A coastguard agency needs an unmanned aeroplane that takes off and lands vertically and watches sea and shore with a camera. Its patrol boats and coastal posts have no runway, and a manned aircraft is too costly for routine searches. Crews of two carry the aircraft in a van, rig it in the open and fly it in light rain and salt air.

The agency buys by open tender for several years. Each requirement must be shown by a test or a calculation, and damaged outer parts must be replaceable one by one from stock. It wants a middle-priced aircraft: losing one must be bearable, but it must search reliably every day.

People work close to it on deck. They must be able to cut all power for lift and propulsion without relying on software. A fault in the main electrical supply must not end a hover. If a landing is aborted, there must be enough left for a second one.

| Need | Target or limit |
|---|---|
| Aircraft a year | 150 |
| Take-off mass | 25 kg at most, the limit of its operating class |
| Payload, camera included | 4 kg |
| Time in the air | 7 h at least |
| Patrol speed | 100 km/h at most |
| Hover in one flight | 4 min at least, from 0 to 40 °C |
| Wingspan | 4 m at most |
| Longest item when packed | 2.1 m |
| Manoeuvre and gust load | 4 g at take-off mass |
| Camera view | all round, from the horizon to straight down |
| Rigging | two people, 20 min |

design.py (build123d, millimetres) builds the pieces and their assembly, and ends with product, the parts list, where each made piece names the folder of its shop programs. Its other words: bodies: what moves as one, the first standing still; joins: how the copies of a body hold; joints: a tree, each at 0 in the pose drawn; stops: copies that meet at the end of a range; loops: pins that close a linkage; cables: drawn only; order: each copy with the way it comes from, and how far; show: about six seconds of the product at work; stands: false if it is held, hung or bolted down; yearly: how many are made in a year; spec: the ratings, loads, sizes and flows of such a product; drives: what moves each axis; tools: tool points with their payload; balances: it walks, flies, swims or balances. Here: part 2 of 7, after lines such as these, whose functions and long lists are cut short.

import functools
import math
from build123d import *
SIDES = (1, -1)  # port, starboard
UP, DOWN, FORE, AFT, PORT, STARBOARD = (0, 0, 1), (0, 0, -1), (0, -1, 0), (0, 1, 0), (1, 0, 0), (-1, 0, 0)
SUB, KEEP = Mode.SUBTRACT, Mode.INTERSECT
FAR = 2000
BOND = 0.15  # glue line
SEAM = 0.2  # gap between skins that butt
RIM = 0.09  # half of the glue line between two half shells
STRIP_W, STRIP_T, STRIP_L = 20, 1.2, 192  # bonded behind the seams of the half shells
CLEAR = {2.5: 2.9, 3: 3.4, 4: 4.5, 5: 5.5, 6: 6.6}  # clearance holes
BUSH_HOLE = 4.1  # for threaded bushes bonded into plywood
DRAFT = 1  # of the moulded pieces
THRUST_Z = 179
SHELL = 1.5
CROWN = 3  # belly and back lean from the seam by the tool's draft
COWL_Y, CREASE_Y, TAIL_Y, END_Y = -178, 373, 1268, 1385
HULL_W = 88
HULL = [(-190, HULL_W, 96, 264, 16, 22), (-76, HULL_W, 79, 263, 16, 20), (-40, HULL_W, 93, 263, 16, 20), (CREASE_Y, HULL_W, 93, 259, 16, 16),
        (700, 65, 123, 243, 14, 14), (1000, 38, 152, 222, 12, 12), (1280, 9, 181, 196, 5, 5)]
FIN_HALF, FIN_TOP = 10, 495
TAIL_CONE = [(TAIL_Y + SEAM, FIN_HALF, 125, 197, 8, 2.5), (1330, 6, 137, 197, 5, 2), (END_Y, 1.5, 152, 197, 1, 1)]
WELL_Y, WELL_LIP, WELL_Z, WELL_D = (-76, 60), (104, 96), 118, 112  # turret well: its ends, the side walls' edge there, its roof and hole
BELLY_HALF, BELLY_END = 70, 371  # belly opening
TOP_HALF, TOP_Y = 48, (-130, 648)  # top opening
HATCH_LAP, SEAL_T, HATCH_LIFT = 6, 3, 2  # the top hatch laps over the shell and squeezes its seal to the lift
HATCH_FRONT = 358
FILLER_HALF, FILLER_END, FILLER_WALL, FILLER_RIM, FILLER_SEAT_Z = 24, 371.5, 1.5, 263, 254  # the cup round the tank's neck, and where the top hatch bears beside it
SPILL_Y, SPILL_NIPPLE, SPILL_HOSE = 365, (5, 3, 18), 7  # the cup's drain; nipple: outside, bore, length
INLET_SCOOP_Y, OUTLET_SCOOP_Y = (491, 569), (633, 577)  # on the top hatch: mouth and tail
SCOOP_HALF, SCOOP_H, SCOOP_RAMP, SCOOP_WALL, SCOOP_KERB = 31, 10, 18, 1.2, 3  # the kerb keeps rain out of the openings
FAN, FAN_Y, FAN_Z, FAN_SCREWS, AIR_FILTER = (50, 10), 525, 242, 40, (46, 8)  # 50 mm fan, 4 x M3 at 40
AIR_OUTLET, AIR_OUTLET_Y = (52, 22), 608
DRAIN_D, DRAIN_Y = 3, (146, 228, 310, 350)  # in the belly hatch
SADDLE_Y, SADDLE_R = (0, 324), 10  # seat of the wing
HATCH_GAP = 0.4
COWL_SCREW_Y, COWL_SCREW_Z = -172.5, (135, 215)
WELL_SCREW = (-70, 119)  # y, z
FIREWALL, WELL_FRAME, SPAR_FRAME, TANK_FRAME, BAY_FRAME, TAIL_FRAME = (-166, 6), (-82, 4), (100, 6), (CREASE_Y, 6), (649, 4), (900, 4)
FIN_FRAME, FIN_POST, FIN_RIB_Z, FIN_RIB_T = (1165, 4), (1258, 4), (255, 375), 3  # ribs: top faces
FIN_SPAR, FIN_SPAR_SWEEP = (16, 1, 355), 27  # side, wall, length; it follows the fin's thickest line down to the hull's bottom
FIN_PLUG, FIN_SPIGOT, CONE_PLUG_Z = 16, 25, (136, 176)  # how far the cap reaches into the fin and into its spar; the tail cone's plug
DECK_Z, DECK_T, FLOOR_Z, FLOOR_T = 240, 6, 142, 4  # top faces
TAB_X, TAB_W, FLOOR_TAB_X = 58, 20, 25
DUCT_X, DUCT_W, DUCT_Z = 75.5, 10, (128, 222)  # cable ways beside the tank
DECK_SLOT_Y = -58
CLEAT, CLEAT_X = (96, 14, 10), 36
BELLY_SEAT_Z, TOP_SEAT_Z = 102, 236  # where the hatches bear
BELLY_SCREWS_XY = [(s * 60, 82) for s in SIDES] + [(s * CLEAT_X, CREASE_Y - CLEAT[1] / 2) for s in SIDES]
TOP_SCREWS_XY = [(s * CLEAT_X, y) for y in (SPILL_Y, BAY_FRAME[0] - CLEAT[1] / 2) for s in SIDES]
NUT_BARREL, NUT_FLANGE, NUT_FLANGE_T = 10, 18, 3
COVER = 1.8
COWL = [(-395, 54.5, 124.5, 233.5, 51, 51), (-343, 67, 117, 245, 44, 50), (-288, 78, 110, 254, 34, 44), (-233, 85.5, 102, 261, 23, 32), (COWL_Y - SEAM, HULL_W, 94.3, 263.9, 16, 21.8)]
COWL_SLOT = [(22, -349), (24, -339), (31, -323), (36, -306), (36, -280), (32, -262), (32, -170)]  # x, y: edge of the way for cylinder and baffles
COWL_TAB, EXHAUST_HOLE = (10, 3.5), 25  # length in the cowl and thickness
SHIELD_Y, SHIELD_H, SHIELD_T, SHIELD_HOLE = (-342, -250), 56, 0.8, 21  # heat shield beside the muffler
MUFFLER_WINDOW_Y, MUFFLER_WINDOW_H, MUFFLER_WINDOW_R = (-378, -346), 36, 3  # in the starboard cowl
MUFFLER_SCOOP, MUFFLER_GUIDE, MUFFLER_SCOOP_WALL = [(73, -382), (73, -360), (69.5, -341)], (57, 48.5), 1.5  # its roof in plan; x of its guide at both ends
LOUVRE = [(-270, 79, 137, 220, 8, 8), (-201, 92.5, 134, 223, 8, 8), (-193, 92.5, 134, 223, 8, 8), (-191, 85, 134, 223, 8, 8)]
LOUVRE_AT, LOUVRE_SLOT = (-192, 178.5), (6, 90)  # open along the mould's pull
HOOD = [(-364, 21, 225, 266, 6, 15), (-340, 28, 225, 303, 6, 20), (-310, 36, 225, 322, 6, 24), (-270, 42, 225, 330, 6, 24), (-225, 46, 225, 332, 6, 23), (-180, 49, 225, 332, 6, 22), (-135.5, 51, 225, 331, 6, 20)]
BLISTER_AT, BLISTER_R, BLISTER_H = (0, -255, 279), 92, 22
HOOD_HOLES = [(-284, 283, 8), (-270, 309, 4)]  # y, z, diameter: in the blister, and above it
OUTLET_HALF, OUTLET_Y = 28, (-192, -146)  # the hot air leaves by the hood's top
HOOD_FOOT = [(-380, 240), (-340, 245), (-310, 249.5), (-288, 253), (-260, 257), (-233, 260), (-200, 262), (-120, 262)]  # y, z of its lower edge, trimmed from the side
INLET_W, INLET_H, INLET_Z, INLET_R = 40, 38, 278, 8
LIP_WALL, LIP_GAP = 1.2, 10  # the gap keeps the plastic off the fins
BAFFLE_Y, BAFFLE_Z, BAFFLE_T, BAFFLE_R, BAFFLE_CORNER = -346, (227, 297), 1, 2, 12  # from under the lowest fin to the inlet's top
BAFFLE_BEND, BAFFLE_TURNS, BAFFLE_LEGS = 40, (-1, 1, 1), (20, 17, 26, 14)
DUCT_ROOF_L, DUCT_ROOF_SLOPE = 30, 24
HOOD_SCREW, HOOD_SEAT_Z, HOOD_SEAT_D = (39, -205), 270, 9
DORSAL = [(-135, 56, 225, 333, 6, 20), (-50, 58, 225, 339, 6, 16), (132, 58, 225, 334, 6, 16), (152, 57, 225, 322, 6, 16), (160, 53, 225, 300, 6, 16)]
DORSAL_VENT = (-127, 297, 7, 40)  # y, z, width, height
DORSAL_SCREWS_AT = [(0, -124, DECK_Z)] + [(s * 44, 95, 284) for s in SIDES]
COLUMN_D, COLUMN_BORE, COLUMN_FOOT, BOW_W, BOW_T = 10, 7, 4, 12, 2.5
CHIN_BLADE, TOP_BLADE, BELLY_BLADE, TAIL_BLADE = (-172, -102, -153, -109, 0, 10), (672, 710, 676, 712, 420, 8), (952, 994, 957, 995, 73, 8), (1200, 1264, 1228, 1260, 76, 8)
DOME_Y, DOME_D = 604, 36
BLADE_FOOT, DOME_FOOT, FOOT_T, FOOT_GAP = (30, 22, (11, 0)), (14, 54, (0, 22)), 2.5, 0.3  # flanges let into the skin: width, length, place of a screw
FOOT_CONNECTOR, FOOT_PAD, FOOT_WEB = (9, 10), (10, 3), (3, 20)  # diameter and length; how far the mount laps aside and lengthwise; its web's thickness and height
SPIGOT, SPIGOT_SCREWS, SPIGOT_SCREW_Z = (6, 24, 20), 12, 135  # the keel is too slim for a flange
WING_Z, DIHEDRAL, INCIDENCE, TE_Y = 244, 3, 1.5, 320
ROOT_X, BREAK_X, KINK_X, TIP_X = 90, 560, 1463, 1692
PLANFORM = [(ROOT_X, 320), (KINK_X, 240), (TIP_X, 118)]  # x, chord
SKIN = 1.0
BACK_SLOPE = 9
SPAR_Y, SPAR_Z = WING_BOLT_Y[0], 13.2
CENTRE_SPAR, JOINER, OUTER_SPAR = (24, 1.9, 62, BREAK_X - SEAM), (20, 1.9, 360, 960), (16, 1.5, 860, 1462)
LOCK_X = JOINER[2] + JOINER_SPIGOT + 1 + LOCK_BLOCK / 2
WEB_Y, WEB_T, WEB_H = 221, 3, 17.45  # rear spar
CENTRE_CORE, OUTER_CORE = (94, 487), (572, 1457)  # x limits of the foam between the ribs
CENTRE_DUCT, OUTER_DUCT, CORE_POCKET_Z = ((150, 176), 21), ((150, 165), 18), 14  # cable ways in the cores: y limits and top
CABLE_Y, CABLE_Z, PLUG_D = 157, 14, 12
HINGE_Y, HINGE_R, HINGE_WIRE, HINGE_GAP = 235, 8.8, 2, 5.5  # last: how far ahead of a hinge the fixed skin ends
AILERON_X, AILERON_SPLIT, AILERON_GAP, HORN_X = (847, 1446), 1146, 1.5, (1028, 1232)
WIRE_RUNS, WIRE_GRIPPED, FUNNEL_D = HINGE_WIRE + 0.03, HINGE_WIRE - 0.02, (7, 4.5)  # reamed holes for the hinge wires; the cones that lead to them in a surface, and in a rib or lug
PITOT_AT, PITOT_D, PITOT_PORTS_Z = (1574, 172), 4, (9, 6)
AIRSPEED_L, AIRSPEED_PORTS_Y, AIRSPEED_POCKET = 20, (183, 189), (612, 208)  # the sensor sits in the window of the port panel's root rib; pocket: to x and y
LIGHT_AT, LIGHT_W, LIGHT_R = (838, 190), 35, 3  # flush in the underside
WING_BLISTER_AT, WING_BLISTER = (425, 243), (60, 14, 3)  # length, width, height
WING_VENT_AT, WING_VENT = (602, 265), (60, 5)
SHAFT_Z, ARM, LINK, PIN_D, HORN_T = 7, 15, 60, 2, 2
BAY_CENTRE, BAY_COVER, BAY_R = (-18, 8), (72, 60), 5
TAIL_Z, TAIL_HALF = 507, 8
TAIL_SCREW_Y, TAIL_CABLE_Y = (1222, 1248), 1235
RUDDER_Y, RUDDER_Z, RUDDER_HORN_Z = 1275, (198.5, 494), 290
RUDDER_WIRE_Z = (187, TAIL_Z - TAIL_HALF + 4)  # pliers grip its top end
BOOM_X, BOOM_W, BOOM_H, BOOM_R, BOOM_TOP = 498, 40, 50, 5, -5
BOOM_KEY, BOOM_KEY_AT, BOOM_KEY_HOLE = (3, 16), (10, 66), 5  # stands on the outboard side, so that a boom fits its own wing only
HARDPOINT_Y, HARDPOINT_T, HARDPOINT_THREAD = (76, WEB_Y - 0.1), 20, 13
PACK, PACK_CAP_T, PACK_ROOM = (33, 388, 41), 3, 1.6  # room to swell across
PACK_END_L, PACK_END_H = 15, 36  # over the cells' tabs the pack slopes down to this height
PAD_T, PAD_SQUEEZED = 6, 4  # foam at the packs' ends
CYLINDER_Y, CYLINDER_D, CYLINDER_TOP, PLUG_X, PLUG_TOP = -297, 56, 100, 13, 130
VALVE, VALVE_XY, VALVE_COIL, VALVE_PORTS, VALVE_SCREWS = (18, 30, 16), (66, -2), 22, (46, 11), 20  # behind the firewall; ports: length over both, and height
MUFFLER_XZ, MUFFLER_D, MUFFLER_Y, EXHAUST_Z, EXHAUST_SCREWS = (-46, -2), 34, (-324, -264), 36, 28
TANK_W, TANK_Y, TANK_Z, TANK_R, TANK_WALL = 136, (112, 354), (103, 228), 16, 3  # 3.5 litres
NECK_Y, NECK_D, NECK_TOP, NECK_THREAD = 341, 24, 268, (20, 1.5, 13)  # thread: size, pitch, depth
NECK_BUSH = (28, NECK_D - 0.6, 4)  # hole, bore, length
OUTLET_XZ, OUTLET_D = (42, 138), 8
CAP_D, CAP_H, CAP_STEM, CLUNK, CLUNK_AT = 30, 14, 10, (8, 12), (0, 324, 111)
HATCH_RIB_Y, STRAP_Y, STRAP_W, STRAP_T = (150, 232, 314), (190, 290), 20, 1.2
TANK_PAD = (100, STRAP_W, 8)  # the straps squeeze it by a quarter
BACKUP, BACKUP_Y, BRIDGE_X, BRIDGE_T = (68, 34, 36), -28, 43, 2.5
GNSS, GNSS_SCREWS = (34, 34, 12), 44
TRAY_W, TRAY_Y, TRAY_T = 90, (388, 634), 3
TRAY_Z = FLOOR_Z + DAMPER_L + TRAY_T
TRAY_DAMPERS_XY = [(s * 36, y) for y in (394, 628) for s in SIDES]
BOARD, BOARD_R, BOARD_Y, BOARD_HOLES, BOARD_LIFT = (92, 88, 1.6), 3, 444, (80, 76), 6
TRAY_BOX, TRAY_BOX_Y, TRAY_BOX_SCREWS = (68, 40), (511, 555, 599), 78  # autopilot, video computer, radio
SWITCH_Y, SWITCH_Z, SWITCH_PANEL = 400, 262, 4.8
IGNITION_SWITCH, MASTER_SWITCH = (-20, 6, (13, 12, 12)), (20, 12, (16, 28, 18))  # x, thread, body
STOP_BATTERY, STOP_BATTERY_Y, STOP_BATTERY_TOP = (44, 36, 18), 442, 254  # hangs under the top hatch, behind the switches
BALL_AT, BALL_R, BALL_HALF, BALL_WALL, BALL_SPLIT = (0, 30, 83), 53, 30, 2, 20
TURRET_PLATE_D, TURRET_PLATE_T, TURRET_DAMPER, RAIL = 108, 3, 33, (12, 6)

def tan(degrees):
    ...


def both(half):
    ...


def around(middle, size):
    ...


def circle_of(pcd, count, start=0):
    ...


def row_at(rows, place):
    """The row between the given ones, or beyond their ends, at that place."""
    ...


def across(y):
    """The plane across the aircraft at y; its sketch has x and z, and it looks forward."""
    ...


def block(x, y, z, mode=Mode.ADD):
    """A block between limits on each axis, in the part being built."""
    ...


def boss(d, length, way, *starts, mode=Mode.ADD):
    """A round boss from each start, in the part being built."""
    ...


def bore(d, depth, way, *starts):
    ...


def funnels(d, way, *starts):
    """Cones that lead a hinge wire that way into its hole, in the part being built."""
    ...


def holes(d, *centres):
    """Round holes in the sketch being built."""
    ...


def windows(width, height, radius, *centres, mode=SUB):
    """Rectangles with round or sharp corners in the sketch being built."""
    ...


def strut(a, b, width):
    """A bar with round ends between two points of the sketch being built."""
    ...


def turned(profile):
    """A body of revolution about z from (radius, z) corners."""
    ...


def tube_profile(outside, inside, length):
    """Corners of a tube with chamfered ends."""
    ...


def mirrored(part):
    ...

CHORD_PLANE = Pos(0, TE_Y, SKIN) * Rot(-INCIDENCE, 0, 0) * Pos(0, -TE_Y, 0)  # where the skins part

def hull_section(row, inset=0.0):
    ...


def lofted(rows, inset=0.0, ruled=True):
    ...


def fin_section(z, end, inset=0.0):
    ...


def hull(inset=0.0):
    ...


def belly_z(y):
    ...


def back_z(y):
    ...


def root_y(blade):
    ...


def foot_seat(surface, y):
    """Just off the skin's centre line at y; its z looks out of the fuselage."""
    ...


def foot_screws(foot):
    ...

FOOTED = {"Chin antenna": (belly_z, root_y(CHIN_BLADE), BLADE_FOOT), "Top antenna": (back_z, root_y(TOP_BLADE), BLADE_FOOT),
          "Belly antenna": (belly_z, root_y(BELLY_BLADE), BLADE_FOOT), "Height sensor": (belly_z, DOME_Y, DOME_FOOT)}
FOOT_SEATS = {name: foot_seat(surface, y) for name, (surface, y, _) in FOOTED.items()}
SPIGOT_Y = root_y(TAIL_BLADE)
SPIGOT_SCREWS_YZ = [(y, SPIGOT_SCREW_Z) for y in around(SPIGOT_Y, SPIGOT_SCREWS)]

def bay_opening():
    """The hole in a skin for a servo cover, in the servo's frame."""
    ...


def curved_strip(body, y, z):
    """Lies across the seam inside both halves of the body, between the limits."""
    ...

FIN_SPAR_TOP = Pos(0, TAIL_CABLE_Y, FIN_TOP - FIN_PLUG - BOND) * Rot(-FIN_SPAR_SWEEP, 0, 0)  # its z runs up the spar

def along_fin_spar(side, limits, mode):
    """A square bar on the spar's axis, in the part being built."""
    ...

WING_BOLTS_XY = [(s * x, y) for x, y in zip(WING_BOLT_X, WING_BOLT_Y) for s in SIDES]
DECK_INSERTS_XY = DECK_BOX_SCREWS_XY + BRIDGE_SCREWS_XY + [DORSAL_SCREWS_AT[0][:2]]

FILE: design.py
def make_deck():
    front, rear = sum(FIREWALL), TANK_FRAME[0]
    with BuildPart() as deck:
        with BuildSketch(Plane.XY.offset(DECK_Z - DECK_T)):
            windows(2 * (HULL_W - SHELL - BOND), rear - front, 0, (0, (front + rear) / 2), mode=Mode.ADD)
            windows(TAB_W, 2 * FIREWALL[1], 0, *[(s * TAB_X, y) for s in SIDES for y in (front, rear)], mode=Mode.ADD)
            for y, thickness in (WELL_FRAME, SPAR_FRAME):
                windows(TAB_W + 0.2, thickness + 0.2, 0, *[(s * TAB_X, y + thickness / 2) for s in SIDES])
            windows(72, 12, 5, (0, DECK_SLOT_Y))
            windows(100, 92, 12, (0, BALL_AT[1] + 7))
            windows(5, STRAP_W + 2, 0, *[(s * (TANK_W + 5) / 2, y) for s in SIDES for y in STRAP_Y])
            holes(NUT_BARREL + 0.1, *WING_BOLTS_XY)
            holes(PLUG_D + 0.2, *[(s * DUCT_X, CABLE_Y) for s in SIDES])
            holes(NECK_D + 8, (0, NECK_Y))
            holes(SPILL_HOSE + 0.5, (0, SPILL_Y))
            holes(BUSH_HOLE, *DECK_INSERTS_XY)
        extrude(amount=DECK_T)
    return deck.part


def make_floor():
    front, rear = sum(TANK_FRAME), BAY_FRAME[0]
    with BuildPart() as floor:
        with BuildSketch(Plane.XY.offset(FLOOR_Z - FLOOR_T)):
            windows(96, rear - front, 0, (0, (front + rear) / 2), mode=Mode.ADD)
            windows(TAB_W, 2 * BAY_FRAME[1], 0, *[(s * FLOOR_TAB_X, y) for s in SIDES for y in (front, rear)], mode=Mode.ADD)
            windows(64, 96, 12, (0, 456), (0, 568))
            holes(BUSH_HOLE, *TRAY_DAMPERS_XY)
        extrude(amount=FLOOR_T)
    return floor.part


def make_cleat():
    """Carries two hatch screws; it bears at z = 0."""
    with BuildPart() as cleat:
        block(both(CLEAT[0] / 2), both(CLEAT[1] / 2), (-CLEAT[2], 0))
        block(both(CLEAT_X - 6), both(CLEAT[1] / 2 - 2), (-CLEAT[2], -2), SUB)
        bore(4, CLEAT[2], DOWN, *[(s * CLEAT_X, 0, 0) for s in SIDES])
        bore(SPILL_HOSE + 0.2, CLEAT[2], DOWN, (0, SPILL_Y - BELLY_SCREWS_XY[2][1], 0))  # guides the filler's drain hose
    return cleat.part


def flange_nut_profile(thread):
    barrel, flange = NUT_BARREL / 2, NUT_FLANGE / 2
    return [(thread / 2, -NUT_FLANGE_T), (flange, -NUT_FLANGE_T), (flange, 0), (barrel, 0), (barrel, DECK_T - 0.7), (barrel - 0.5, DECK_T - 0.2), (thread / 2, DECK_T - 0.2)]


def make_wing_nut():
    return turned(flange_nut_profile(6))


def make_firewall_nut():
    return turned(flange_nut_profile(5))


def make_payload_rail():
    with BuildPart() as rail:
        block(both(RAIL[0] / 2), (WELL_FRAME[0], sum(SPAR_FRAME)), (0, RAIL[1]))
        bore(CLEAR[3], RAIL[1], UP, *[(0, BALL_AT[1] + s * TURRET_DAMPER, 0) for s in SIDES])
    return rail.part


VALVE_SCREWS_XY = [(VALVE_XY[0], y) for y in around(VALVE_XY[1], VALVE_SCREWS)]


def make_turret_well():
    front, rear = sum(WELL_FRAME), SPAR_FRAME[0]
    with BuildPart() as well:
        block(both(HULL_W), (front, rear), (WELL_Z, WELL_Z + COVER))
        block(both(HULL_W), (front, WELL_Y[0]), (0, WELL_Z))
        with BuildSketch(across(WELL_Y[1] + COVER)):
            add(hull_section(row_at(HULL, WELL_Y[1]), SHELL + 1.5))
            windows(FAR, FAR, 0, (0, WELL_Z + FAR / 2))
        extrude(amount=COVER)
        for x, y in BELLY_SCREWS_XY[:2]:
            block(around(x, COVER), (WELL_Y[1], y), (BELLY_SEAT_Z + 1, WELL_Z))
        boss(10, WELL_Z - BELLY_SEAT_Z, UP, *[(x, y, BELLY_SEAT_Z) for x, y in BELLY_SCREWS_XY[:2]])
        for s in SIDES:
            boss(9, 10, (-s, 0, 0), (s * HULL_W, *WELL_SCREW))
            bore(4, 9, (-s, 0, 0), (s * HULL_W, *WELL_SCREW))
        add(hull(SHELL + BOND), mode=KEEP)
        bore(WELL_D, FAR, UP, (0, BALL_AT[1], 0))
        bore(4, 9, UP, *[(x, y, BELLY_SEAT_Z) for x, y in BELLY_SCREWS_XY[:2]])
        bore(CLEAR[3], COVER, UP, *[(x, y, WELL_Z) for x, y in VALVE_SCREWS_XY])
    return well.part


@functools.cache
def tank_body(inset=0.0):
    with BuildPart() as body:
        block(both(TANK_W / 2 - inset), (TANK_Y[0] + inset, TANK_Y[1] - inset), (TANK_Z[0] + inset, TANK_Z[1] - inset))
        fillet(body.edges(), TANK_R - inset)
    return body.part


def make_belly_hatch():
    half, rib_top = BELLY_HALF - HATCH_GAP, TANK_Z[0] - 2
    with BuildPart() as hatch:
        add(hull())
        with BuildPart(mode=SUB):
            add(hull(SHELL))
            for y in HATCH_RIB_Y:
                block(both(half), around(y, 2), (0, rib_top), SUB)
            for s in SIDES:
                block(around(s * 30, 2), (TANK_Y[0] + 2, TANK_Y[1]), (0, rib_top), SUB)
            bore(11, BELLY_SEAT_Z, UP, *[(x, y, 0) for x, y in BELLY_SCREWS_XY])
        block(both(half), (WELL_Y[1] + HATCH_GAP, BELLY_END - HATCH_GAP), (0, WELL_Z), KEEP)
        bore(WELL_D, FAR, UP, (0, BALL_AT[1], 0))
        bore(CLEAR[3], FAR, UP, *[(x, y, 0) for x, y in BELLY_SCREWS_XY])
        bore(7, BELLY_SEAT_Z - COLUMN_FOOT, UP, *[(x, y, 0) for x, y in BELLY_SCREWS_XY])
        bore(DRAIN_D, FAR, UP, *[(0, y, 0) for y in DRAIN_Y])
        bore(SPILL_HOSE + 0.5, FAR, UP, (0, SPILL_Y, 0))
    return hatch.part


TOP_SCREWS_AT = [(x, y, z) for (x, y), z in zip(TOP_SCREWS_XY, (FILLER_SEAT_Z, FILLER_SEAT_Z, TOP_SEAT_Z, TOP_SEAT_Z))]
NECK_BUSH_Z = DECK_Z + NECK_BUSH[2]


def make_filler_well():
    """Closes the fuselage's back between wing and top hatch. Its cup catches spilt petrol, and a hose drains it under the belly."""
    front, frame, lap = SADDLE_Y[1] + HATCH_GAP, TANK_FRAME[0] - BOND, hull(SHELL + BOND + STRIP_T)
    outside, inside, length = SPILL_NIPPLE
    with BuildPart() as laps:
        block(both(TOP_HALF + HATCH_LAP), (front, frame), (DECK_Z, FAR))
        add(hull(SHELL + BOND), mode=KEEP)
    with BuildPart() as well:
        block(both(TOP_HALF - SEAM), (front, sum(TANK_FRAME)), (DECK_Z, FAR))
        add(hull(), mode=KEEP)
        add(laps.part)
        add(lap, mode=SUB)
        with BuildPart(mode=SUB):
            block(both(HULL_W), (frame, FAR), (DECK_Z, FAR))
            add(hull(SHELL), mode=KEEP)
        for inset, floor, mode in ((0, DECK_Z, Mode.ADD), (FILLER_WALL, DECK_Z + 2, SUB)):
            with BuildSketch(Plane.XY.offset(floor)):
                windows(2 * (FILLER_HALF - inset), FILLER_END - front - 2 * inset, 6 - inset, (0, (front + FILLER_END) / 2), mode=Mode.ADD)
            extrude(amount=FILLER_RIM - floor, mode=mode)
        boss(NECK_BUSH[0] + 4, NECK_BUSH[2], DOWN, (0, NECK_Y, NECK_BUSH_Z))
        bore(NECK_BUSH[0], NECK_BUSH[2], DOWN, (0, NECK_Y, NECK_BUSH_Z))
        boss(outside, length, DOWN, (0, SPILL_Y, DECK_Z))
        bore(inside, length + 2, UP, (0, SPILL_Y, DECK_Z - length))
        boss(COLUMN_D + 4, FILLER_SEAT_Z + 2 - DECK_Z, UP, *[(x, y, DECK_Z) for x, y in TOP_SCREWS_XY[:2]])
        bore(COLUMN_D + 0.6, 10, UP, *TOP_SCREWS_AT[:2])
        bore(4, 7, DOWN, *TOP_SCREWS_AT[:2])
    return well.part


def hatch_outline(front, inset=0.0):
    """Keeps what lies under the top hatch's plan, in the part being built."""
    block(both(TOP_HALF + HATCH_LAP - inset), (front, TOP_Y[1] + HATCH_LAP - inset), (TOP_SEAT_Z - 1, FAR), KEEP)


def hatch_z(y):
    return back_z(y) + HATCH_LIFT + SHELL


def scoop(ends, inset=0.0):
    """A hood on the top hatch, from its mouth to its tail; with an inset it is the air's way."""
    (mouth, tail), way = ends, math.copysign(1, ends[1] - ends[0])
    mouth, knee, tail = mouth - way * inset, tail - way * (SCOOP_RAMP + inset / 4), tail - 2 * way * inset
    with BuildPart() as body:
        with BuildSketch(Plane.YZ):
            Polygon(*[(y, hatch_z(y) + z) for y, z in ((mouth, -5), (mouth, SCOOP_H - inset), (knee, SCOOP_H - inset), (tail, 0), (tail, -5))], align=None)
        extrude(amount=SCOOP_HALF - inset, both=True)
        fillet([e for e in body.edges() if abs(e.center().X) > 1 and e.center().Z > hatch_z(e.center().Y) + 3.5], 3 - inset)
    return body.part


FAN_SCREWS_XY = [(a * FAN_SCREWS / 2, FAN_Y + b * FAN_SCREWS / 2) for a in SIDES for b in SIDES]


def make_top_hatch():
    """Ram air and a fan blow through its front scoop onto the avionics, and leave by the rear one: the bay stays 8 K over the outside air."""
    skin, fan_way = hull(-HATCH_LIFT - SHELL), AIR_FILTER[0] - 4
    with BuildPart() as hatch:
        add([scoop(INLET_SCOOP_Y), scoop(OUTLET_SCOOP_Y)])
        add([scoop(INLET_SCOOP_Y, SCOOP_WALL), scoop(OUTLET_SCOOP_Y, SCOOP_WALL)], mode=SUB)
        block(both(HULL_W), around(INLET_SCOOP_Y[1] - 8, 5), (0, hatch_z(INLET_SCOOP_Y[1])), SUB)  # lets the rain out
        add(skin)
        with BuildPart(mode=SUB):
            add(hull(-HATCH_LIFT))
            bore(COLUMN_D, 30, UP, *TOP_SCREWS_AT)
            block(both(FAN[0] / 2), around(FAN_Y, FAN[0]), (FAN_Z, FAR), SUB)
            block(both(STOP_BATTERY[0] / 2), around(STOP_BATTERY_Y, STOP_BATTERY[1]), (STOP_BATTERY_TOP, FAR), SUB)
            for s in SIDES:
                block(around(s * (TOP_HALF - 3), 2), (385, 630), (241, FAR), SUB)
        hatch_outline(HATCH_FRONT)
        block(both(FILLER_HALF + 0.5), (0, FILLER_END + 0.5), both(FAR), SUB)
        kerb = hatch_z(FAN_Y) + SCOOP_KERB - FAN_Z
        boss(fan_way + 2 * SCOOP_WALL, kerb, UP, (0, FAN_Y, FAN_Z))
        bore(fan_way, kerb, UP, (0, FAN_Y, FAN_Z))
        bore(*AIR_FILTER, UP, (0, FAN_Y, FAN_Z))
        bore(4, 7, UP, *[(x, y, FAN_Z) for x, y in FAN_SCREWS_XY])
        for grow, mode in ((2 * SCOOP_WALL, Mode.ADD), (0, SUB)):
            with BuildSketch(Plane.XY.offset(hatch_z(AIR_OUTLET_Y) + SCOOP_KERB / 2)):
                windows(AIR_OUTLET[0] + grow, AIR_OUTLET[1] + grow, 4 + grow / 2, (0, AIR_OUTLET_Y), mode=Mode.ADD)
            extrude(amount=-2 * SCOOP_KERB, mode=mode)
        for x, d, _ in (IGNITION_SWITCH, MASTER_SWITCH):
            boss(d + 12, SWITCH_PANEL, DOWN, (x, SWITCH_Y, SWITCH_Z))
            bore(d + 0.3, SWITCH_PANEL, DOWN, (x, SWITCH_Y, SWITCH_Z))
        screw_columns(*TOP_SCREWS_AT)
    return hatch.part


def make_hatch_seal():
    """A closed ring of foam tape round the avionics bay."""
    with BuildPart() as seal:
        add(hull(-SEAL_T))
        add(hull(), mode=SUB)
        hatch_outline(TANK_FRAME[0] + 0.5, 0.5)
        block(both(TOP_HALF + 0.5), (sum(TANK_FRAME) - 0.5, TOP_Y[1] + 0.5), both(FAR), SUB)
    return seal.part


def make_air_filter():
    """Open-cell foam that keeps spray and dust out of the bay."""
    with BuildPart() as mat:
        boss(*AIR_FILTER, UP, (0, 0, 0))
    return mat.part


def make_fan():
    """It hangs from z = 0 and blows downward."""
    side, height = FAN
    with BuildPart() as fan:
        with BuildSketch():
            RectangleRounded(side, side, 4)
            holes(side - 3, (0, 0))
            holes(CLEAR[3], *[(x, y - FAN_Y) for x, y in FAN_SCREWS_XY])
            Circle(11)
            for end in circle_of(side - 3, 7):
                strut((0, 0), end, 2)
        extrude(amount=-height)
    return fan.part


@functools.cache
def cowl_body(inset=0.0):
    with BuildPart() as body:
        add(lofted(COWL, inset, ruled=False))
        add(lofted(LOUVRE, inset))
    return body.part


def crowned(body, y, way, flat):
    """The body with an end wall at y that looks that way: it leans from the seam as belly and back do, and is bevelled beyond its flat."""
    knee = flat * tan(CROWN)
    half = [(flat, -knee), (flat + 20, -knee - 16), (flat + 20, 10)]
    with BuildPart() as piece:
        add(body)
        with BuildSketch():
            Polygon(*[(way * x, y + way * rise) for x, rise in [(0, 0), *half, *[(-x, rise) for x, rise in half[::-1]]]], align=None)
        extrude(amount=FAR, mode=SUB)
    return piece.part


def port_half(body):
    """The shell of a cover, up to its seam."""
    with BuildPart() as half:
        add(body())
        add(body(SHELL), mode=SUB)
        block((RIM, FAR), both(FAR), both(FAR), KEEP)  # bonded seam on the centre line
    return half.part


HOOD_SCREWS_AT = [(s * HOOD_SCREW[0], HOOD_SCREW[1], HOOD_SEAT_Z) for s in SIDES]
EXHAUST_AT = (CYLINDER_Y, THRUST_Z + MUFFLER_XZ[1])


@functools.cache
def moulded_cowl(side):
    with BuildPart() as cowl:
        add(port_half(cowl_body))
        with BuildSketch(Plane.YZ):
            with Locations(LOUVRE_AT):
                SlotOverall(LOUVRE_SLOT[1], LOUVRE_SLOT[0], rotation=90)
        extrude(amount=2 * HULL_W, mode=SUB)
        with BuildSketch(Plane.XY.offset(THRUST_Z)):
            Polygon(*COWL_SLOT, *[(-x, y) for x, y in COWL_SLOT[::-1]], align=None)
        extrude(amount=FAR, mode=SUB)
        if side < 0:
            bore(EXHAUST_HOLE, HULL_W, PORT, (0, *EXHAUST_AT))
            with BuildSketch(Plane.YZ):
                windows(MUFFLER_WINDOW_Y[1] - MUFFLER_WINDOW_Y[0], MUFFLER_WINDOW_H, MUFFLER_WINDOW_R, (sum(MUFFLER_WINDOW_Y) / 2, EXHAUST_AT[1]), mode=Mode.ADD)
            extrude(amount=HULL_W, mode=SUB)
    return cowl.part if side > 0 else mirrored(cowl.part)


def cowl_half(side):
    with BuildPart() as cowl:
        add(moulded_cowl(side))
        bore(HOOD_SEAT_D + 0.2, 15, DOWN, HOOD_SCREWS_AT[side < 0])
    return cowl.part


def make_port_cowl():
    return cowl_half(1)


def make_starboard_cowl():
    return cowl_half(-1)

def make_cowl_seam_strip():
    return curved_strip(functools.partial(lofted, COWL, ruled=False), (COWL[0][0] + 2, COWL_Y - 2), (0, THRUST_Z))


def make_heat_shield():
    """Stuck inside the starboard cowl; it also screens the edge of the tail pipe's hole."""
    with BuildPart() as shield:
        add(lofted(COWL, SHELL + 0.1, ruled=False))
        block((-HULL_W, 0), SHIELD_Y, around(EXHAUST_AT[1], SHIELD_H), KEEP)
        add(lofted(COWL, SHELL + 0.1 + SHIELD_T, ruled=False), mode=SUB)
        bore(SHIELD_HOLE, HULL_W, STARBOARD, (0, *EXHAUST_AT))
    return shield.part


def make_muffler_scoop():
    """Bonded in the starboard cowl's window: it turns 7 litres of ram air a second onto the muffler, and between that and the heat shield."""
    wall, (mouth, knee, tail), half = MUFFLER_SCOOP_WALL, MUFFLER_SCOOP, MUFFLER_WINDOW_H / 2
    front, rear = MUFFLER_WINDOW_Y[0] + MUFFLER_WINDOW_R, MUFFLER_WINDOW_Y[1] - MUFFLER_WINDOW_R
    guide = list(zip(MUFFLER_GUIDE, (front, rear)))
    roof = [(x - wall, y) for x, y in (mouth, knee)] + [(row_at([knee[::-1], tail[::-1]], MUFFLER_WINDOW_Y[1])[1] - wall, MUFFLER_WINDOW_Y[1])]

    def prism(plan, reach):
        with BuildSketch(Plane.XY.offset(EXHAUST_AT[1])) as section:
            Polygon(*[(-x, y) for x, y in plan], align=None)
        return extrude(section.sketch, amount=reach, both=True, mode=Mode.PRIVATE)

    with BuildPart() as piece:
        add(prism([(0, mouth[1]), mouth, knee, tail, (0, tail[1])], half + wall))
        add(lofted(COWL, -BOND, ruled=False), mode=SUB)
        add(prism([*guide, (tail[0], rear), (tail[0], front)], half - BOND))
        add(prism([(0, mouth[1]), *roof, (0, roof[-1][1]), (0, rear), *[(x + wall, y) for x, y in guide[::-1]], (0, front)], half - wall), mode=SUB)
    return piece.part


COWL_TAB_X = HULL_W - SHELL - 0.25


def make_cowl_tab():
    """Bonded inside the cowl; it reaches into the fuselage and takes two screws."""
    length, thickness = COWL_TAB
    height = (COWL_SCREW_Z[0] - 10, COWL_SCREW_Z[1] + 10)
    inserts = [(COWL_TAB_X, COWL_SCREW_Y, z) for z in COWL_SCREW_Z]
    with BuildPart() as tab:
        block((COWL_TAB_X - thickness, HULL_W), (COWL_Y - length, COWL_Y - 1), height)
        add(cowl_body(SHELL + BOND), mode=KEEP)
        block((COWL_TAB_X - thickness, COWL_TAB_X), (COWL_Y - 1, FIREWALL[0] - 1), height)
        boss(9, 7, STARBOARD, *inserts)
        bore(4, 7, STARBOARD, *inserts)
    return tab.part


@functools.cache
def make_port_hood_seat():
    """Bonded under the cowl's top; its boss stands through it and takes a screw of the hood."""
    x, y = HOOD_SCREW
    with BuildPart() as piece:
        block(around(x + 1, 14), around(y, 30), (HOOD_SEAT_Z - 13.5, HOOD_SEAT_Z))
        add(cowl_body(SHELL + 0.1), mode=KEEP)
        boss(HOOD_SEAT_D, 13, DOWN, HOOD_SCREWS_AT[0])
        bore(4, 6, DOWN, HOOD_SCREWS_AT[0])
    return piece.part


def make_starboard_hood_seat():
    return mirrored(make_port_hood_seat())


@functools.cache
def hood_loft(inset=0.0):
    """An inset draws its steep front back as well."""
    rows = [(y + inset * share, *row) for (y, *row), share in zip(HOOD, (0.5, 0.4, 0.2, 0, 0, 0, 0))]
    return crowned(lofted(rows, inset, ruled=False), HOOD[0][0] + SEAM + inset, -1, HOOD[0][1] - 4 - 0.4 * inset)


def hood_body(inset=0.0):
    with BuildPart() as body:
        with BuildSketch(Plane(BLISTER_AT, x_dir=AFT, z_dir=PORT)):
            Ellipse(BLISTER_R - 1.05 * inset, BLISTER_H - 1.2 * inset)
            split(bisect_by=Plane.YZ)
        revolve(axis=Axis(BLISTER_AT, UP))
        add(hood_loft(inset))
    return body.part


def hood_foot():
    """What is trimmed off under the hood, seen from the side."""
    with BuildSketch() as foot:
        Polygon((HOOD_FOOT[0][0], 214), (HOOD_FOOT[-1][0], 214), *HOOD_FOOT[::-1], align=None)
    return foot.sketch


INLET_END, LIP_END = CYLINDER_Y - 20, CYLINDER_Y - CYLINDER_D / 2 - LIP_GAP


@functools.cache
def moulded_hood():
    with BuildPart() as hood:
        add(port_half(hood_body))
        extrude(Plane.YZ * hood_foot(), amount=HULL_W, dir=PORT, mode=SUB)
        block(both(INLET_W / 2), (-FAR, INLET_END), around(INLET_Z, INLET_H), SUB)
        with BuildSketch(Plane.XY.offset(INLET_Z)):
            windows(2 * OUTLET_HALF, OUTLET_Y[1] - OUTLET_Y[0], INLET_R, (0, sum(OUTLET_Y) / 2), mode=Mode.ADD)
        extrude(amount=FAR, mode=SUB)
    return hood.part


@functools.cache
def make_port_hood():
    with BuildPart() as hood:
        add(moulded_hood())
        bore(COLUMN_BORE, 80, UP, HOOD_SCREWS_AT[0])
        for y, z, d in HOOD_HOLES:
            bore(d, BLISTER_R, PORT, (0, y, z))
    return hood.part


def make_starboard_hood():
    return mirrored(make_port_hood())


def screw_columns(*feet):
    """Drills the columns of the part being built for screws that sit deep in them."""
    bore(CLEAR[3], 120, UP, *feet)
    bore(COLUMN_BORE, 120, UP, *[(x, y, z + COLUMN_FOOT) for x, y, z in feet])


def bow(body, feet):
    """Bonded across the seam inside a cover, with a column for a screw at each end."""
    _, y, z = feet[0]
    with BuildPart() as hoop:
        block(both(HULL_W), around(y, BOW_W), (z, FAR))
        add(body(SHELL + BOND + BOW_T), mode=SUB)
        boss(COLUMN_D, 120, UP, *feet)
        for x, *_ in feet:
            block((x, 2 * x), around(y, BOW_T), (z, FAR))
        add(body(SHELL + BOND), mode=KEEP)
        screw_columns(*feet)
    return hoop.part


def make_hood_bow():
    return bow(hood_loft, HOOD_SCREWS_AT)


def make_inlet_lip():
    """Lines the hood's inlet and carries the baffles; its apron leads the air down to the lowest fins."""
    half, inset = INLET_W / 2 - BOND, 2 * (LIP_WALL + BOND)
    with BuildPart() as lip:
        block(both(half), (-FAR, LIP_END), around(INLET_Z, INLET_H - 2 * BOND))
        add(hood_loft(), mode=KEEP)
        block(both(half), (BAFFLE_Y - LIP_WALL, LIP_END), (BAFFLE_Z[0], INLET_Z))
        with BuildSketch(across(CYLINDER_Y)):
            windows(INLET_W - inset, INLET_H - inset, INLET_R, (0, INLET_Z), mode=Mode.ADD)
        extrude(amount=80, mode=SUB)
        block(both(half - LIP_WALL), (BAFFLE_Y, LIP_END), (0, INLET_Z), SUB)
    return lip.part


BAFFLE_H = BAFFLE_Z[1] - BAFFLE_Z[0]


def make_cooling_baffle():
    """Leads the air from the inlet round all the fins, and screens cowl and hood from them."""
    radius, x = BAFFLE_R + BAFFLE_T / 2, (INLET_W + BAFFLE_T) / 2
    with BuildPart() as baffle:
        with BuildSketch():
            with BuildLine():
                leg = Line((x, BAFFLE_Y), (x, BAFFLE_Y + BAFFLE_LEGS[0]))
                for turn, length in zip(BAFFLE_TURNS, BAFFLE_LEGS[1:]):
                    bend = JernArc(leg @ 1, leg % 1, radius, turn * BAFFLE_BEND)
                    leg = Line(bend @ 1, bend @ 1 + (bend % 1) * length)
            trace(line_width=BAFFLE_T)
        extrude(amount=BAFFLE_H / 2, dir=UP, both=True)
        chamfer(baffle.edges().filter_by(Axis.X).group_by(Axis.Y)[0], BAFFLE_CORNER)
    return baffle.part


DUCT_ROOF = Pos(0, LIP_END + 0.5, BAFFLE_Z[1] - BAFFLE_T) * Rot(-DUCT_ROOF_SLOPE, 0, 0)


def make_duct_roof():
    """Slopes from the inlet's top to the cylinder head between the baffles, so that no air passes over the fins."""
    bend, radius = math.radians(BAFFLE_BEND), BAFFLE_R + BAFFLE_T / 2
    flare = BAFFLE_LEGS[1] * math.sin(bend) + 2 * radius * (1 - math.cos(bend))
    x, knee, stretch = INLET_W / 2 - BOND, BAFFLE_Y + BAFFLE_LEGS[0] + radius / 2 - LIP_END, 1 / math.cos(math.radians(DUCT_ROOF_SLOPE))
    half = [(x, 0), (x, knee * stretch), (x + flare, (knee + flare / tan(BAFFLE_BEND)) * stretch), (x + flare, DUCT_ROOF_L)]
    with BuildPart() as roof:
        with BuildSketch():
            Polygon(*half, *[(-x, y) for x, y in half[::-1]], align=None)
        extrude(amount=-BAFFLE_T)
    return roof.part


@functools.cache
def dorsal_body(inset=0.0):
    """An inset draws its steep end forward as well."""
    rows = [(y - inset * share, *row) for (y, *row), share in zip(DORSAL, (0, 0, 0.2, 0.7, 0.9))]
    return crowned(lofted(rows, inset), DORSAL[-1][0] - SEAM - inset, 1, HULL_W)


DORSAL_FOOT_Z = back_z(DORSAL[0][0]) - (DORSAL[0][1] - SHELL) * tan(CROWN) + HATCH_GAP


def dorsal_foot():
    """What is trimmed off under the fairing for the fuselage's back and the wing, seen from the side."""
    front, rear = DORSAL[0][0] - 15, DORSAL[-1][0] + 15
    with BuildSketch() as foot:
        with Locations((0, wing_point(DORSAL[1][1], 0)[1])):
            add(foil(PLANFORM[0][1], -HATCH_GAP, rear))
        windows(rear - front, 40, 0, ((front + rear) / 2, DORSAL_FOOT_Z - 20), mode=Mode.ADD)
    return foot.sketch


def dorsal_vent():
    y, z, width, height = DORSAL_VENT
    with BuildSketch() as vent:
        windows(width, height, 3, (y, z), mode=Mode.ADD)
    return vent.sketch


@functools.cache
def make_port_fairing():
    with BuildPart() as fairing:
        add(port_half(dorsal_body))
        for cut in (dorsal_foot(), dorsal_vent()):
            extrude(Plane.YZ * cut, amount=HULL_W, dir=PORT, mode=SUB)
        block(both(COLUMN_BORE / 2), around(DORSAL_SCREWS_AT[0][1], COLUMN_BORE), both(FAR), SUB)
        bore(COLUMN_BORE, 120, UP, DORSAL_SCREWS_AT[1])
    return fairing.part


def make_starboard_fairing():
    return mirrored(make_port_fairing())


def make_fairing_front():
    """The wall between the engine's hot air and the electronics; it carries the fairing's front screw."""
    front, foot = DORSAL[0][0], DORSAL_SCREWS_AT[0]
    with BuildPart() as piece:
        block(both(HULL_W), (front, front + 3), (DORSAL_FOOT_Z, FAR))
        add(hull(-HATCH_GAP), mode=SUB)
        block(both(BOW_T / 2), (front, foot[1]), (INLET_Z, FAR))
        boss(COLUMN_D, 120, UP, foot)
        add(dorsal_body(SHELL + BOND), mode=KEEP)
        screw_columns(foot)
    return piece.part


def make_fairing_bow():
    return bow(dorsal_body, DORSAL_SCREWS_AT[1:])


RUDDER_COLLAR_Z = RUDDER_Z[0] - 0.05  # the rudder's lower bush runs on this collar


def make_tail_cone():
    with BuildPart() as cone:
        add(lofted(TAIL_CONE, ruled=False))
        block(both(FIN_HALF - SHELL - BOND), (TAIL_Y - 14, TAIL_Y + 2), CONE_PLUG_Z)
        add(lofted([(TAIL_Y - 15, 6.5, 138, 174, 3, 3), (TAIL_Y + 3, 6.5, 138, 174, 3, 3), (1284, 7, 131, 193, 5, 3), (1350, 2.5, 147, 193, 2, 1.5)]), mode=SUB)
        boss(7, 13, UP, (0, RUDDER_Y, RUDDER_WIRE_Z[0] - 3))
        boss(5, 3, DOWN, (0, RUDDER_Y, RUDDER_COLLAR_Z))
        funnels(3, DOWN, (0, RUDDER_Y, RUDDER_COLLAR_Z))
        bore(WIRE_RUNS, 20, UP, (0, RUDDER_Y, RUDDER_WIRE_Z[0]))
    return cone.part


def make_fin_cap():
    top = TAIL_Z - TAIL_HALF
    with BuildPart() as cap:
        extrude(Plane.XY.offset(FIN_TOP + SEAM) * fin_section(FIN_TOP + 2, RUDDER_Y), amount=top - FIN_TOP - SEAM, dir=UP)
        boss(2 * FIN_HALF, top - FIN_TOP - SEAM, DOWN, (0, RUDDER_Y, top))
        extrude(Plane.XY.offset(FIN_TOP + 1) * fin_section(FIN_TOP + 0.2, FIN_POST[0] - BOND, SHELL + BOND), amount=FIN_PLUG + 1, dir=DOWN)
        along_fin_spar(FIN_SPAR[0] - 2 * (FIN_SPAR[1] + BOND), (-FIN_SPIGOT, 5), Mode.ADD)
        chamfer(cap.faces().sort_by(Axis.Z)[0].edges(), 0.8)
        with Locations(FIN_SPAR_TOP):
            bore(7, FIN_SPIGOT + 2, DOWN, (0, 0, 2))
        bore(5, 11, DOWN, *[(0, y, top) for y in TAIL_SCREW_Y])
        bore(PLUG_D + 0.2, 10, DOWN, (0, TAIL_CABLE_Y, top))
        bore(7, top - FIN_SPAR_TOP.position.Z, DOWN, (0, TAIL_CABLE_Y, top))
        bore(WIRE_GRIPPED, 10, DOWN, (0, RUDDER_Y, top))
    return cap.part


def blade_body(blade, surface):
    lead, trail, tip_lead, tip_trail, tip_z, thickness = blade
    root = Plane(foot_seat(surface, root_y(blade)))
    tip = Plane((0, (tip_lead + tip_trail) / 2, tip_z), x_dir=PORT, z_dir=(0, 0, root.z_dir.Z))
    with BuildPart() as body:
        for plane, length, width in ((root, trail - lead, thickness), (tip, tip_trail - tip_lead, 0.6 * thickness)):
            with BuildSketch(plane):
                Ellipse(length / 2, width / 2, rotation=90)
        loft()
    return body.part


def flange(name):
    """The foot of an antenna or of the height sensor, with its connector behind it."""
    foot = FOOTED[name][2]
    with BuildPart() as plate:
        with BuildSketch():
            RectangleRounded(*foot[:2], 1.5)
            holes(CLEAR[3], *foot_screws(foot))
        extrude(amount=-FOOT_T)
        boss(*FOOT_CONNECTOR, DOWN, (0, 0, -FOOT_T))
    return FOOT_SEATS[name] * plate.part


def make_blade_antenna(name, blade):
    with BuildPart() as antenna:
        add([blade_body(blade, FOOTED[name][0]), flange(name)])
    return antenna.part


def make_tail_antenna():
    z = belly_z(SPIGOT_Y)
    with BuildPart() as antenna:
        add(blade_body(TAIL_BLADE, belly_z))
        block(both(SPIGOT[0] / 2), around(SPIGOT_Y, SPIGOT[1]), (z - 4, z + SPIGOT[2]))
        bore(3, SPIGOT[0], PORT, *[(-SPIGOT[0] / 2, y, z) for y, z in SPIGOT_SCREWS_YZ])
    return antenna.part


def make_height_sensor():
    with BuildPart() as dome:
        with Locations((0, DOME_Y, belly_z(DOME_Y) - 4)):
            Sphere(DOME_D / 2)
        split(bisect_by=Plane(FOOT_SEATS["Height sensor"]), keep=Keep.TOP)
        add(flange("Height sensor"))
    return dome.part


def foot_mount(name, web=True):
    """Bonded inside the seam: it takes a flange's two screws and passes its plug. The web spreads a knock on a blade over the shell."""
    surface, y, foot = FOOTED[name]
    (width, length, _), (thickness, height), screws = foot, FOOT_WEB, [(x, y, -FOOT_T) for x, y in foot_screws(foot)]
    with BuildPart() as mount:
        with Locations(FOOT_SEATS[name]):
            block(both(width / 2 + FOOT_PAD[0]), both(length / 2 + FOOT_PAD[1]), (-2 * FOOT_T, 0))
            boss(8, 7, DOWN, *screws)
            if web:
                block(both(HULL_W), (-length / 2, thickness - length / 2), (-height, 0))
        add(hull(SHELL + BOND), mode=KEEP)
        with Locations(FOOT_SEATS[name]):
            block(both(width / 2 + 0.3), both(length / 2 + 0.3), (-FOOT_T, 0), SUB)
            bore(4, 7, DOWN, *screws)
            bore(FOOT_CONNECTOR[0] + 3, height, DOWN, (0, 0, 0))
    return mount.part


def make_chin_antenna_mount():
    return foot_mount("Chin antenna")


def make_top_antenna_mount():
    return foot_mount("Top antenna")


def make_belly_antenna_mount():
    return foot_mount("Belly antenna")


def make_height_sensor_mount():
    return foot_mount("Height sensor", web=False)


# ---------------------------------------------------------------- Tank and electronics

def tank_shape(inset=0.0):
    """The tank with its shut neck, as it leaves the mould."""
    with BuildPart() as shape:
        add(tank_body(inset))
        boss(NECK_D - 2 * inset, NECK_TOP - inset - TANK_Z[1] + TANK_R, UP, (0, NECK_Y, TANK_Z[1] - TANK_R))
        if inset:
            fillet([e for e in shape.edges() if abs(math.hypot(e.position_at(0.3).X, e.position_at(0.3).Y - NECK_Y) - NECK_D / 2 + inset) < 0.01 and e.bounding_box().max.Z < TANK_Z[1]], inset)
    return shape.part


def make_tank():
    with BuildPart() as tank:
        add(tank_shape())
        add(tank_shape(TANK_WALL), mode=SUB)
        bore(NECK_THREAD[0], NECK_THREAD[2], DOWN, (0, NECK_Y, NECK_TOP))
        bore(OUTLET_D, 2 * TANK_WALL, AFT, (OUTLET_XZ[0], TANK_Y[0], OUTLET_XZ[1]))
    return tank.part


def barbed(hole):
    """Corners of a rubber stem below z = 0, from its tip: it seals in the tank's wall, and its barb lies behind it."""
    r = hole / 2
    return [(r - 1, -TANK_WALL - 6), (r + 1.1, -TANK_WALL - 1), (r + 0.4, -TANK_WALL - 0.5), (r + 0.4, 0)]


def make_filler_cap():
    """Screws into the neck, over the filler well; its head is fluted for the fingers."""
    with BuildPart() as cap:
        add(turned([(0, -CAP_STEM), (NECK_THREAD[0] / 2, -CAP_STEM), (NECK_THREAD[0] / 2, 0), (CAP_D / 2, 0), (CAP_D / 2, CAP_H - 1.5), (CAP_D / 2 - 1.5, CAP_H), (0, CAP_H)]))
        bore(6, CAP_H, UP, *[(x, y, 3) for x, y in circle_of(CAP_D + 3, 10)])
        bore(1.5, CAP_H + CAP_STEM, DOWN, (0, 0, CAP_H))
    return cap.part


def make_tank_outlet():
    stem = barbed(OUTLET_D)
    return turned([(1.5, -12), (2.5, -12), (2.5, stem[0][1]), *stem, (7, 0), (7, 4), (2.5, 4), (2.5, 12), (1.5, 12)])


def make_clunk():
    """Weighs the pick-up hose down, so that it follows the last of the fuel."""
    return turned(tube_profile(CLUNK[0], 3, CLUNK[1]))


def make_fuel_valve():
    """Stands on z = 0, with its coil on top and a barb at each end. It is shut unless the engine's supply is live."""
    (width, length, height), (reach, port_z) = VALVE, VALVE_PORTS
    with BuildPart() as valve:
        block(both(width / 2), both(length / 2), (0, height))
        boss(width - 1, VALVE_COIL, UP, (0, 0, height))
        boss(5, reach, AFT, (0, -reach / 2, port_z))
        bore(3, 6, UP, *[(0, y, 0) for y in both(VALVE_SCREWS / 2)])
    return valve.part


def make_tank_pad():
    with BuildPart() as pad:
        with BuildSketch():
            RectangleRounded(*TANK_PAD[:2], 4)
        extrude(amount=TANK_PAD[2])
    return pad.part


def make_tank_strap():
    """Runs round the tank and over the deck, so that the belly hatch carries nothing."""
    with BuildPart() as strap:
        for grow, mode in ((STRAP_T, Mode.ADD), (0, SUB)):
            with BuildSketch(across(0)) as loop:
                windows(TANK_W + 2 * grow, DECK_Z - TANK_Z[0] + 2 * grow, 0, (0, (DECK_Z + TANK_Z[0]) / 2), mode=Mode.ADD)
                fillet(loop.vertices().group_by(Axis.Y)[0], TANK_R + grow)
                if grow:
                    fillet(loop.vertices().group_by(Axis.Y)[-1], grow)
            extrude(amount=STRAP_W / 2, both=True, mode=mode)
    return strap.part


def make_pack(size):
    with BuildPart() as pack:
        block(both(size[0] / 2), both(size[1] / 2), (0, size[2]))
        fillet(pack.edges().filter_by(Axis.Y), 4)
    return pack.part


def make_lift_pack():
    """Its sloping ends slide under the front motor's leads, and let them dip under the clamp block's flange."""
    width, length, height = PACK
    with BuildPart() as pack:
        add(make_pack(PACK))
        with BuildSketch(Plane.YZ):
            Polygon((length / 2, PACK_END_H), (length / 2, height), (length / 2 - PACK_END_L, height), align=None)
            mirror(about=Plane.YZ)
        extrude(amount=width, both=True, mode=SUB)
    return pack.part


def make_pack_pad():
    """Stuck on a pack, and squeezed by its cap or bridge; the leads pass its notches."""
    with BuildPart() as pad:
        with BuildSketch():
            RectangleRounded(PACK[0], PACK_END_H, 4)
            windows(20, 15, 4, *[(s * PACK[0] / 2, 0) for s in SIDES])
        extrude(amount=PAD_T)
    return pad.part


BRIDGE_H = BACKUP[2] + PAD_SQUEEZED


def make_battery_bridge():
    """Holds the backup pack on the deck under a pad, and carries the satellite receiver."""
    width, length, height = BACKUP[0] + PACK_ROOM, BACKUP[1] + PACK_ROOM, BRIDGE_H
    with BuildPart() as bridge:
        block(both(width / 2 + BRIDGE_T), both(length / 2 + 2), (0, height + BRIDGE_T))
        block(both(BRIDGE_X + 5), both(7), (0, COLUMN_FOOT))
        boss(9, 5, UP, *[(s * GNSS_SCREWS / 2, 0, height + BRIDGE_T) for s in SIDES])
        block(both(GNSS_SCREWS / 2), both(4), (height, height + BRIDGE_T + 5))
        block(both(width / 2), both(length / 2), (0, height), SUB)
        block(both(width / 2 - 6), both(length), (0, BACKUP[2] - 6), SUB)
        bore(CLEAR[3], COLUMN_FOOT, UP, *[(s * BRIDGE_X, 0, 0) for s in SIDES])
        bore(4, 6, DOWN, *[(s * GNSS_SCREWS / 2, 0, height + BRIDGE_T + 5) for s in SIDES])
    return bridge.part


BOARD_HOLES_XY = [(a * BOARD_HOLES[0] / 2, b * BOARD_HOLES[1] / 2) for a in SIDES for b in SIDES]
TRAY_BOX_SCREWS_XY = [(s * TRAY_BOX_SCREWS / 2, y) for y in TRAY_BOX_Y for s in SIDES]
TRAY_TAPS_XY = [(x, BOARD_Y + y) for x, y in BOARD_HOLES_XY] + TRAY_BOX_SCREWS_XY


def make_avionics_tray():
    with BuildPart() as tray:
        with BuildSketch(Plane.XY.offset(TRAY_Z - TRAY_T)):
            windows(TRAY_W, TRAY_Y[1] - TRAY_Y[0], 5, (0, sum(TRAY_Y) / 2), mode=Mode.ADD)
            windows(64, 72, 8, (0, BOARD_Y))
            windows(50, 24, 6, *[(0, y) for y in TRAY_BOX_Y])
            holes(CLEAR[3], *TRAY_DAMPERS_XY)
            holes(3, *TRAY_TAPS_XY)
        extrude(amount=TRAY_T)
    return tray.part


def make_power_board():
    with BuildPart() as board:
        with BuildSketch():
            RectangleRounded(*BOARD[:2], BOARD_R)
            holes(3.2, *BOARD_HOLES_XY)
        extrude(amount=BOARD[2])
    return board.part


def make_switch(switch):
    """Toggle switch; the underside of its panel lies at z = 0."""
    _, d, (width, length, height) = switch
    with BuildPart() as toggle:
        block(both(width / 2), both(length / 2), (-height, 0))
        add(turned([(0, 0), (d / 2, 0), (d / 2, 8), (d / 5, 8), (d / 4, 10 + d), (0, 11 + d)]))
    return toggle.part


# ---------------------------------------------------------------- Wing

def chord_at(x):
    return row_at(PLANFORM, abs(x))[1]


def foil_line(chord, face, inset):
    """One face of the airfoil in the chord plane (1 upper, -1 lower): the poles of its nose curve, and its trailing end."""
    lead = TE_Y - chord
    straight = lambda part, slope: (TE_Y - part * chord, face * (SKIN - inset + part * chord * tan(slope)))
    if face > 0:
        poles = [(lead + inset, 0), (lead + inset, 0.05 * chord - 0.7 * inset), (lead + 0.14 * chord + 0.2 * inset, 0.105 * chord - 1.1 * inset), straight(0.6, BACK_SLOPE), straight(0.38, BACK_SLOPE)]
    else:
        poles = [(lead + inset, 0), (lead + inset, 0.85 * inset - 0.025 * chord), straight(0.9, INCIDENCE), straight(0.72, INCIDENCE)]
    return poles, straight(0, 0)


def foil(chord, inset=0.0, end=TE_Y):
    """The whole airfoil in the wing's frame, cut off at y = end."""
    with BuildSketch() as section:
        with BuildLine():
            tails = []
            for face in SIDES:
                poles, trail = foil_line(chord, face, inset)
                tails.append(row_at([poles[-1], trail], TE_Y - 12 * (inset > 0.5)))
                Bezier(*poles)
                Line(poles[-1], tails[-1])
            Line(*tails)
        make_face()
    with BuildSketch() as laid:
        add(section.sketch.moved(Pos(TE_Y, SKIN) * Rot(0, 0, -INCIDENCE) * Pos(-TE_Y, 0)))
        if end < TE_Y:
            windows(FAR, FAR, 0, (end + FAR / 2, 0))
    return laid.sketch


def half_wing(x0, x1, face, inset):
    """What lies under one face of the wing, down to a skirt beyond the chord plane; with inset SKIN it is the forming tool."""
    with BuildPart() as body:
        for x in [x0] + [KINK_X] * (x0 < KINK_X < x1) + [x1]:
            poles, trail = foil_line(chord_at(x), face, inset)
            skirt = -face * (3 + inset)
            past = row_at([poles[-1], trail], TE_Y + 2 + inset)
            with BuildSketch(Plane.YZ.offset(x)):
                with BuildLine():
                    Bezier(*poles)
                    Polyline(poles[-1], past, (past[0] + 0.2, skirt), (poles[0][0] - 0.2, skirt), poles[0])
                make_face()
        loft(ruled=True)
    return body.part


CENTRE_PANEL, OUTER_PANEL = (ROOT_X + SEAM, BREAK_X - SEAM), (BREAK_X + SEAM, TIP_X)


def skin_tool(panel, face):
    return half_wing(panel[0] - 6, panel[1] + 6, face, SKIN)


def skin_cuts(panel, face, side):
    """The openings routed in a skin, seen along z, or None."""
    if panel == CENTRE_PANEL and face > 0:
        return None
    with BuildSketch() as cuts:
        if panel == CENTRE_PANEL:
            windows(HARDPOINT_T + 1.6, HARDPOINT_Y[1] - HARDPOINT_Y[0] + 1.6, 1.5, (side * BOOM_X, sum(HARDPOINT_Y) / 2), mode=Mode.ADD)
            with Locations((side * LOCK_X, SPAR_Y)):
                Circle(4.5)
            with Locations((side * (BOOM_X + BOOM_KEY_AT[0]), BOOM_KEY_AT[1])):
                Circle(BOOM_KEY_HOLE / 2)
        else:
            windows(AILERON_X[1] - AILERON_X[0], 100, 1.5, (side * sum(AILERON_X) / 2, HINGE_Y - HINGE_GAP + 50), mode=Mode.ADD)
            if face < 0:
                with Locations(*[(side * x, HINGE_Y - LINK) for x in HORN_X]):
                    add(bay_opening())
                windows(LIGHT_W + 0.4, LIGHT_W + 0.4, LIGHT_R, (side * LIGHT_AT[0], LIGHT_AT[1]), mode=Mode.ADD)
                windows(*WING_VENT, 1.5, (side * WING_VENT_AT[0], WING_VENT_AT[1]), mode=Mode.ADD)
            elif side > 0:
                with Locations(PITOT_AT):
                    Circle(PITOT_D / 2 + 0.05)
    return cuts.sketch


def wing_skin(panel, face, side):
    with BuildPart() as blank:
        add(half_wing(panel[0] - 3, panel[1] + 3, face, 0))
        add(skin_tool(panel, face), mode=SUB)
        block(panel, (-10, TE_Y), (face * RIM, face * 50), KEEP)
    with BuildPart() as skin:
        add(blank.part if side > 0 else mirrored(blank.part))
        if cuts := skin_cuts(panel, face, side):
            extrude(cuts, amount=50, both=True, mode=SUB)
    return skin.part


def make_port_centre_upper_skin():
    return wing_skin(CENTRE_PANEL, 1, 1)


def make_port_centre_lower_skin():
    return wing_skin(CENTRE_PANEL, -1, 1)


def make_starboard_centre_upper_skin():
    return wing_skin(CENTRE_PANEL, 1, -1)


def make_starboard_centre_lower_skin():
    return wing_skin(CENTRE_PANEL, -1, -1)


def make_port_outer_upper_skin():
    return wing_skin(OUTER_PANEL, 1, 1)


def make_port_outer_lower_skin():
    return wing_skin(OUTER_PANEL, -1, 1)


def make_starboard_outer_upper_skin():
    return wing_skin(OUTER_PANEL, 1, -1)


def make_starboard_outer_lower_skin():
    return wing_skin(OUTER_PANEL, -1, -1)

@functools.cache
def core_body(limits):
    """What fills a panel ahead of its rear spar, with the mould's draft on its ends and its back."""
    (root, tip), back, high = limits, WEB_Y - BOND, 40
    lean, parting = high * tan(DRAFT), SKIN + (TE_Y - back) * tan(INCIDENCE)
    with BuildPart() as body:
        loft([Plane.YZ.offset(x) * foil(chord_at(x), SKIN + BOND, WEB_Y + 1) for x in (root - 1, tip + 1)], ruled=True)
        with BuildSketch(Plane(CHORD_PLANE * Plane.XZ.location)):
            Polygon((root, 0), (root + lean, -high), (tip - lean, -high), (tip, 0), (tip - lean, high), (root + lean, high), align=None)
        extrude(amount=2 * TE_Y, both=True, mode=KEEP)
        with BuildSketch(Plane.YZ):
            Polygon((0, parting - high), (back - lean, parting - high), (back, parting), (back - lean, parting + high), (0, parting + high), align=None)
        extrude(amount=FAR, mode=KEEP)
    return body.part


def recess(x, y, top):
    """A pocket with draft from below, in the core being built."""
    with BuildSketch(Plane.XY.offset(top)) as floor:
        windows(x[1] - x[0], y[1] - y[0], 0, (sum(x) / 2, sum(y) / 2), mode=Mode.ADD)
    extrude(floor.sketch, amount=-top, taper=-DRAFT, mode=SUB)


def wing_core(limits, side):
    """Rigid closed-cell foam of 30 to 50 g a litre, bonded all over to skins and spars: it keeps the skins from buckling, and backs their seam."""
    duct_y, duct_top = CENTRE_DUCT if limits == CENTRE_CORE else OUTER_DUCT
    with BuildPart() as core:
        add(core_body(limits))
        recess((0, FAR), duct_y, duct_top)
        for width, _, start, end in [CENTRE_SPAR] if limits == CENTRE_CORE else [JOINER, OUTER_SPAR]:
            recess((start, end + 1), around(SPAR_Y, width + 2 * BOND), SPAR_Z + width / 2 + BOND)
        if limits == OUTER_CORE:
            recess(around(LIGHT_AT[0], LIGHT_W + 10), (CABLE_Y, LIGHT_AT[1] + LIGHT_W / 2 + 5), CORE_POCKET_Z)
            if side > 0:
                recess((0, AIRSPEED_POCKET[0]), (CABLE_Y, AIRSPEED_POCKET[1]), duct_top)
            for x in HORN_X:
                recess(around(x + side * BAY_CENTRE[0], BAY_COVER[0] + 12), (duct_y[0] - 3, TE_Y), CORE_POCKET_Z)
    return core.part


def make_port_centre_core():
    return wing_core(CENTRE_CORE, 1)


def make_starboard_centre_core():
    return mirrored(wing_core(CENTRE_CORE, -1))


def make_port_outer_core():
    return wing_core(OUTER_CORE, 1)


def make_starboard_outer_core():
    return mirrored(wing_core(OUTER_CORE, -1))


def make_wing_light():
    """Its lens is flush with the skin, and its flange lies inside."""
    with BuildPart() as light:
        for width, low, high in ((LIGHT_W, 0, 8), (LIGHT_W + 6, SKIN + 0.1, SKIN + 1)):
            with BuildSketch(Plane.XY.offset(low)):
                RectangleRounded(width, width, LIGHT_R)
            extrude(amount=high - low)
    return light.part


def make_wing_blister():
    length, width, height = WING_BLISTER
    with BuildPart() as blister:
        with BuildSketch():
            SlotOverall(length, width)
        extrude(amount=-height, taper=40)
        fillet(blister.faces().sort_by(Axis.Z)[0].edges(), height)
    return blister.part
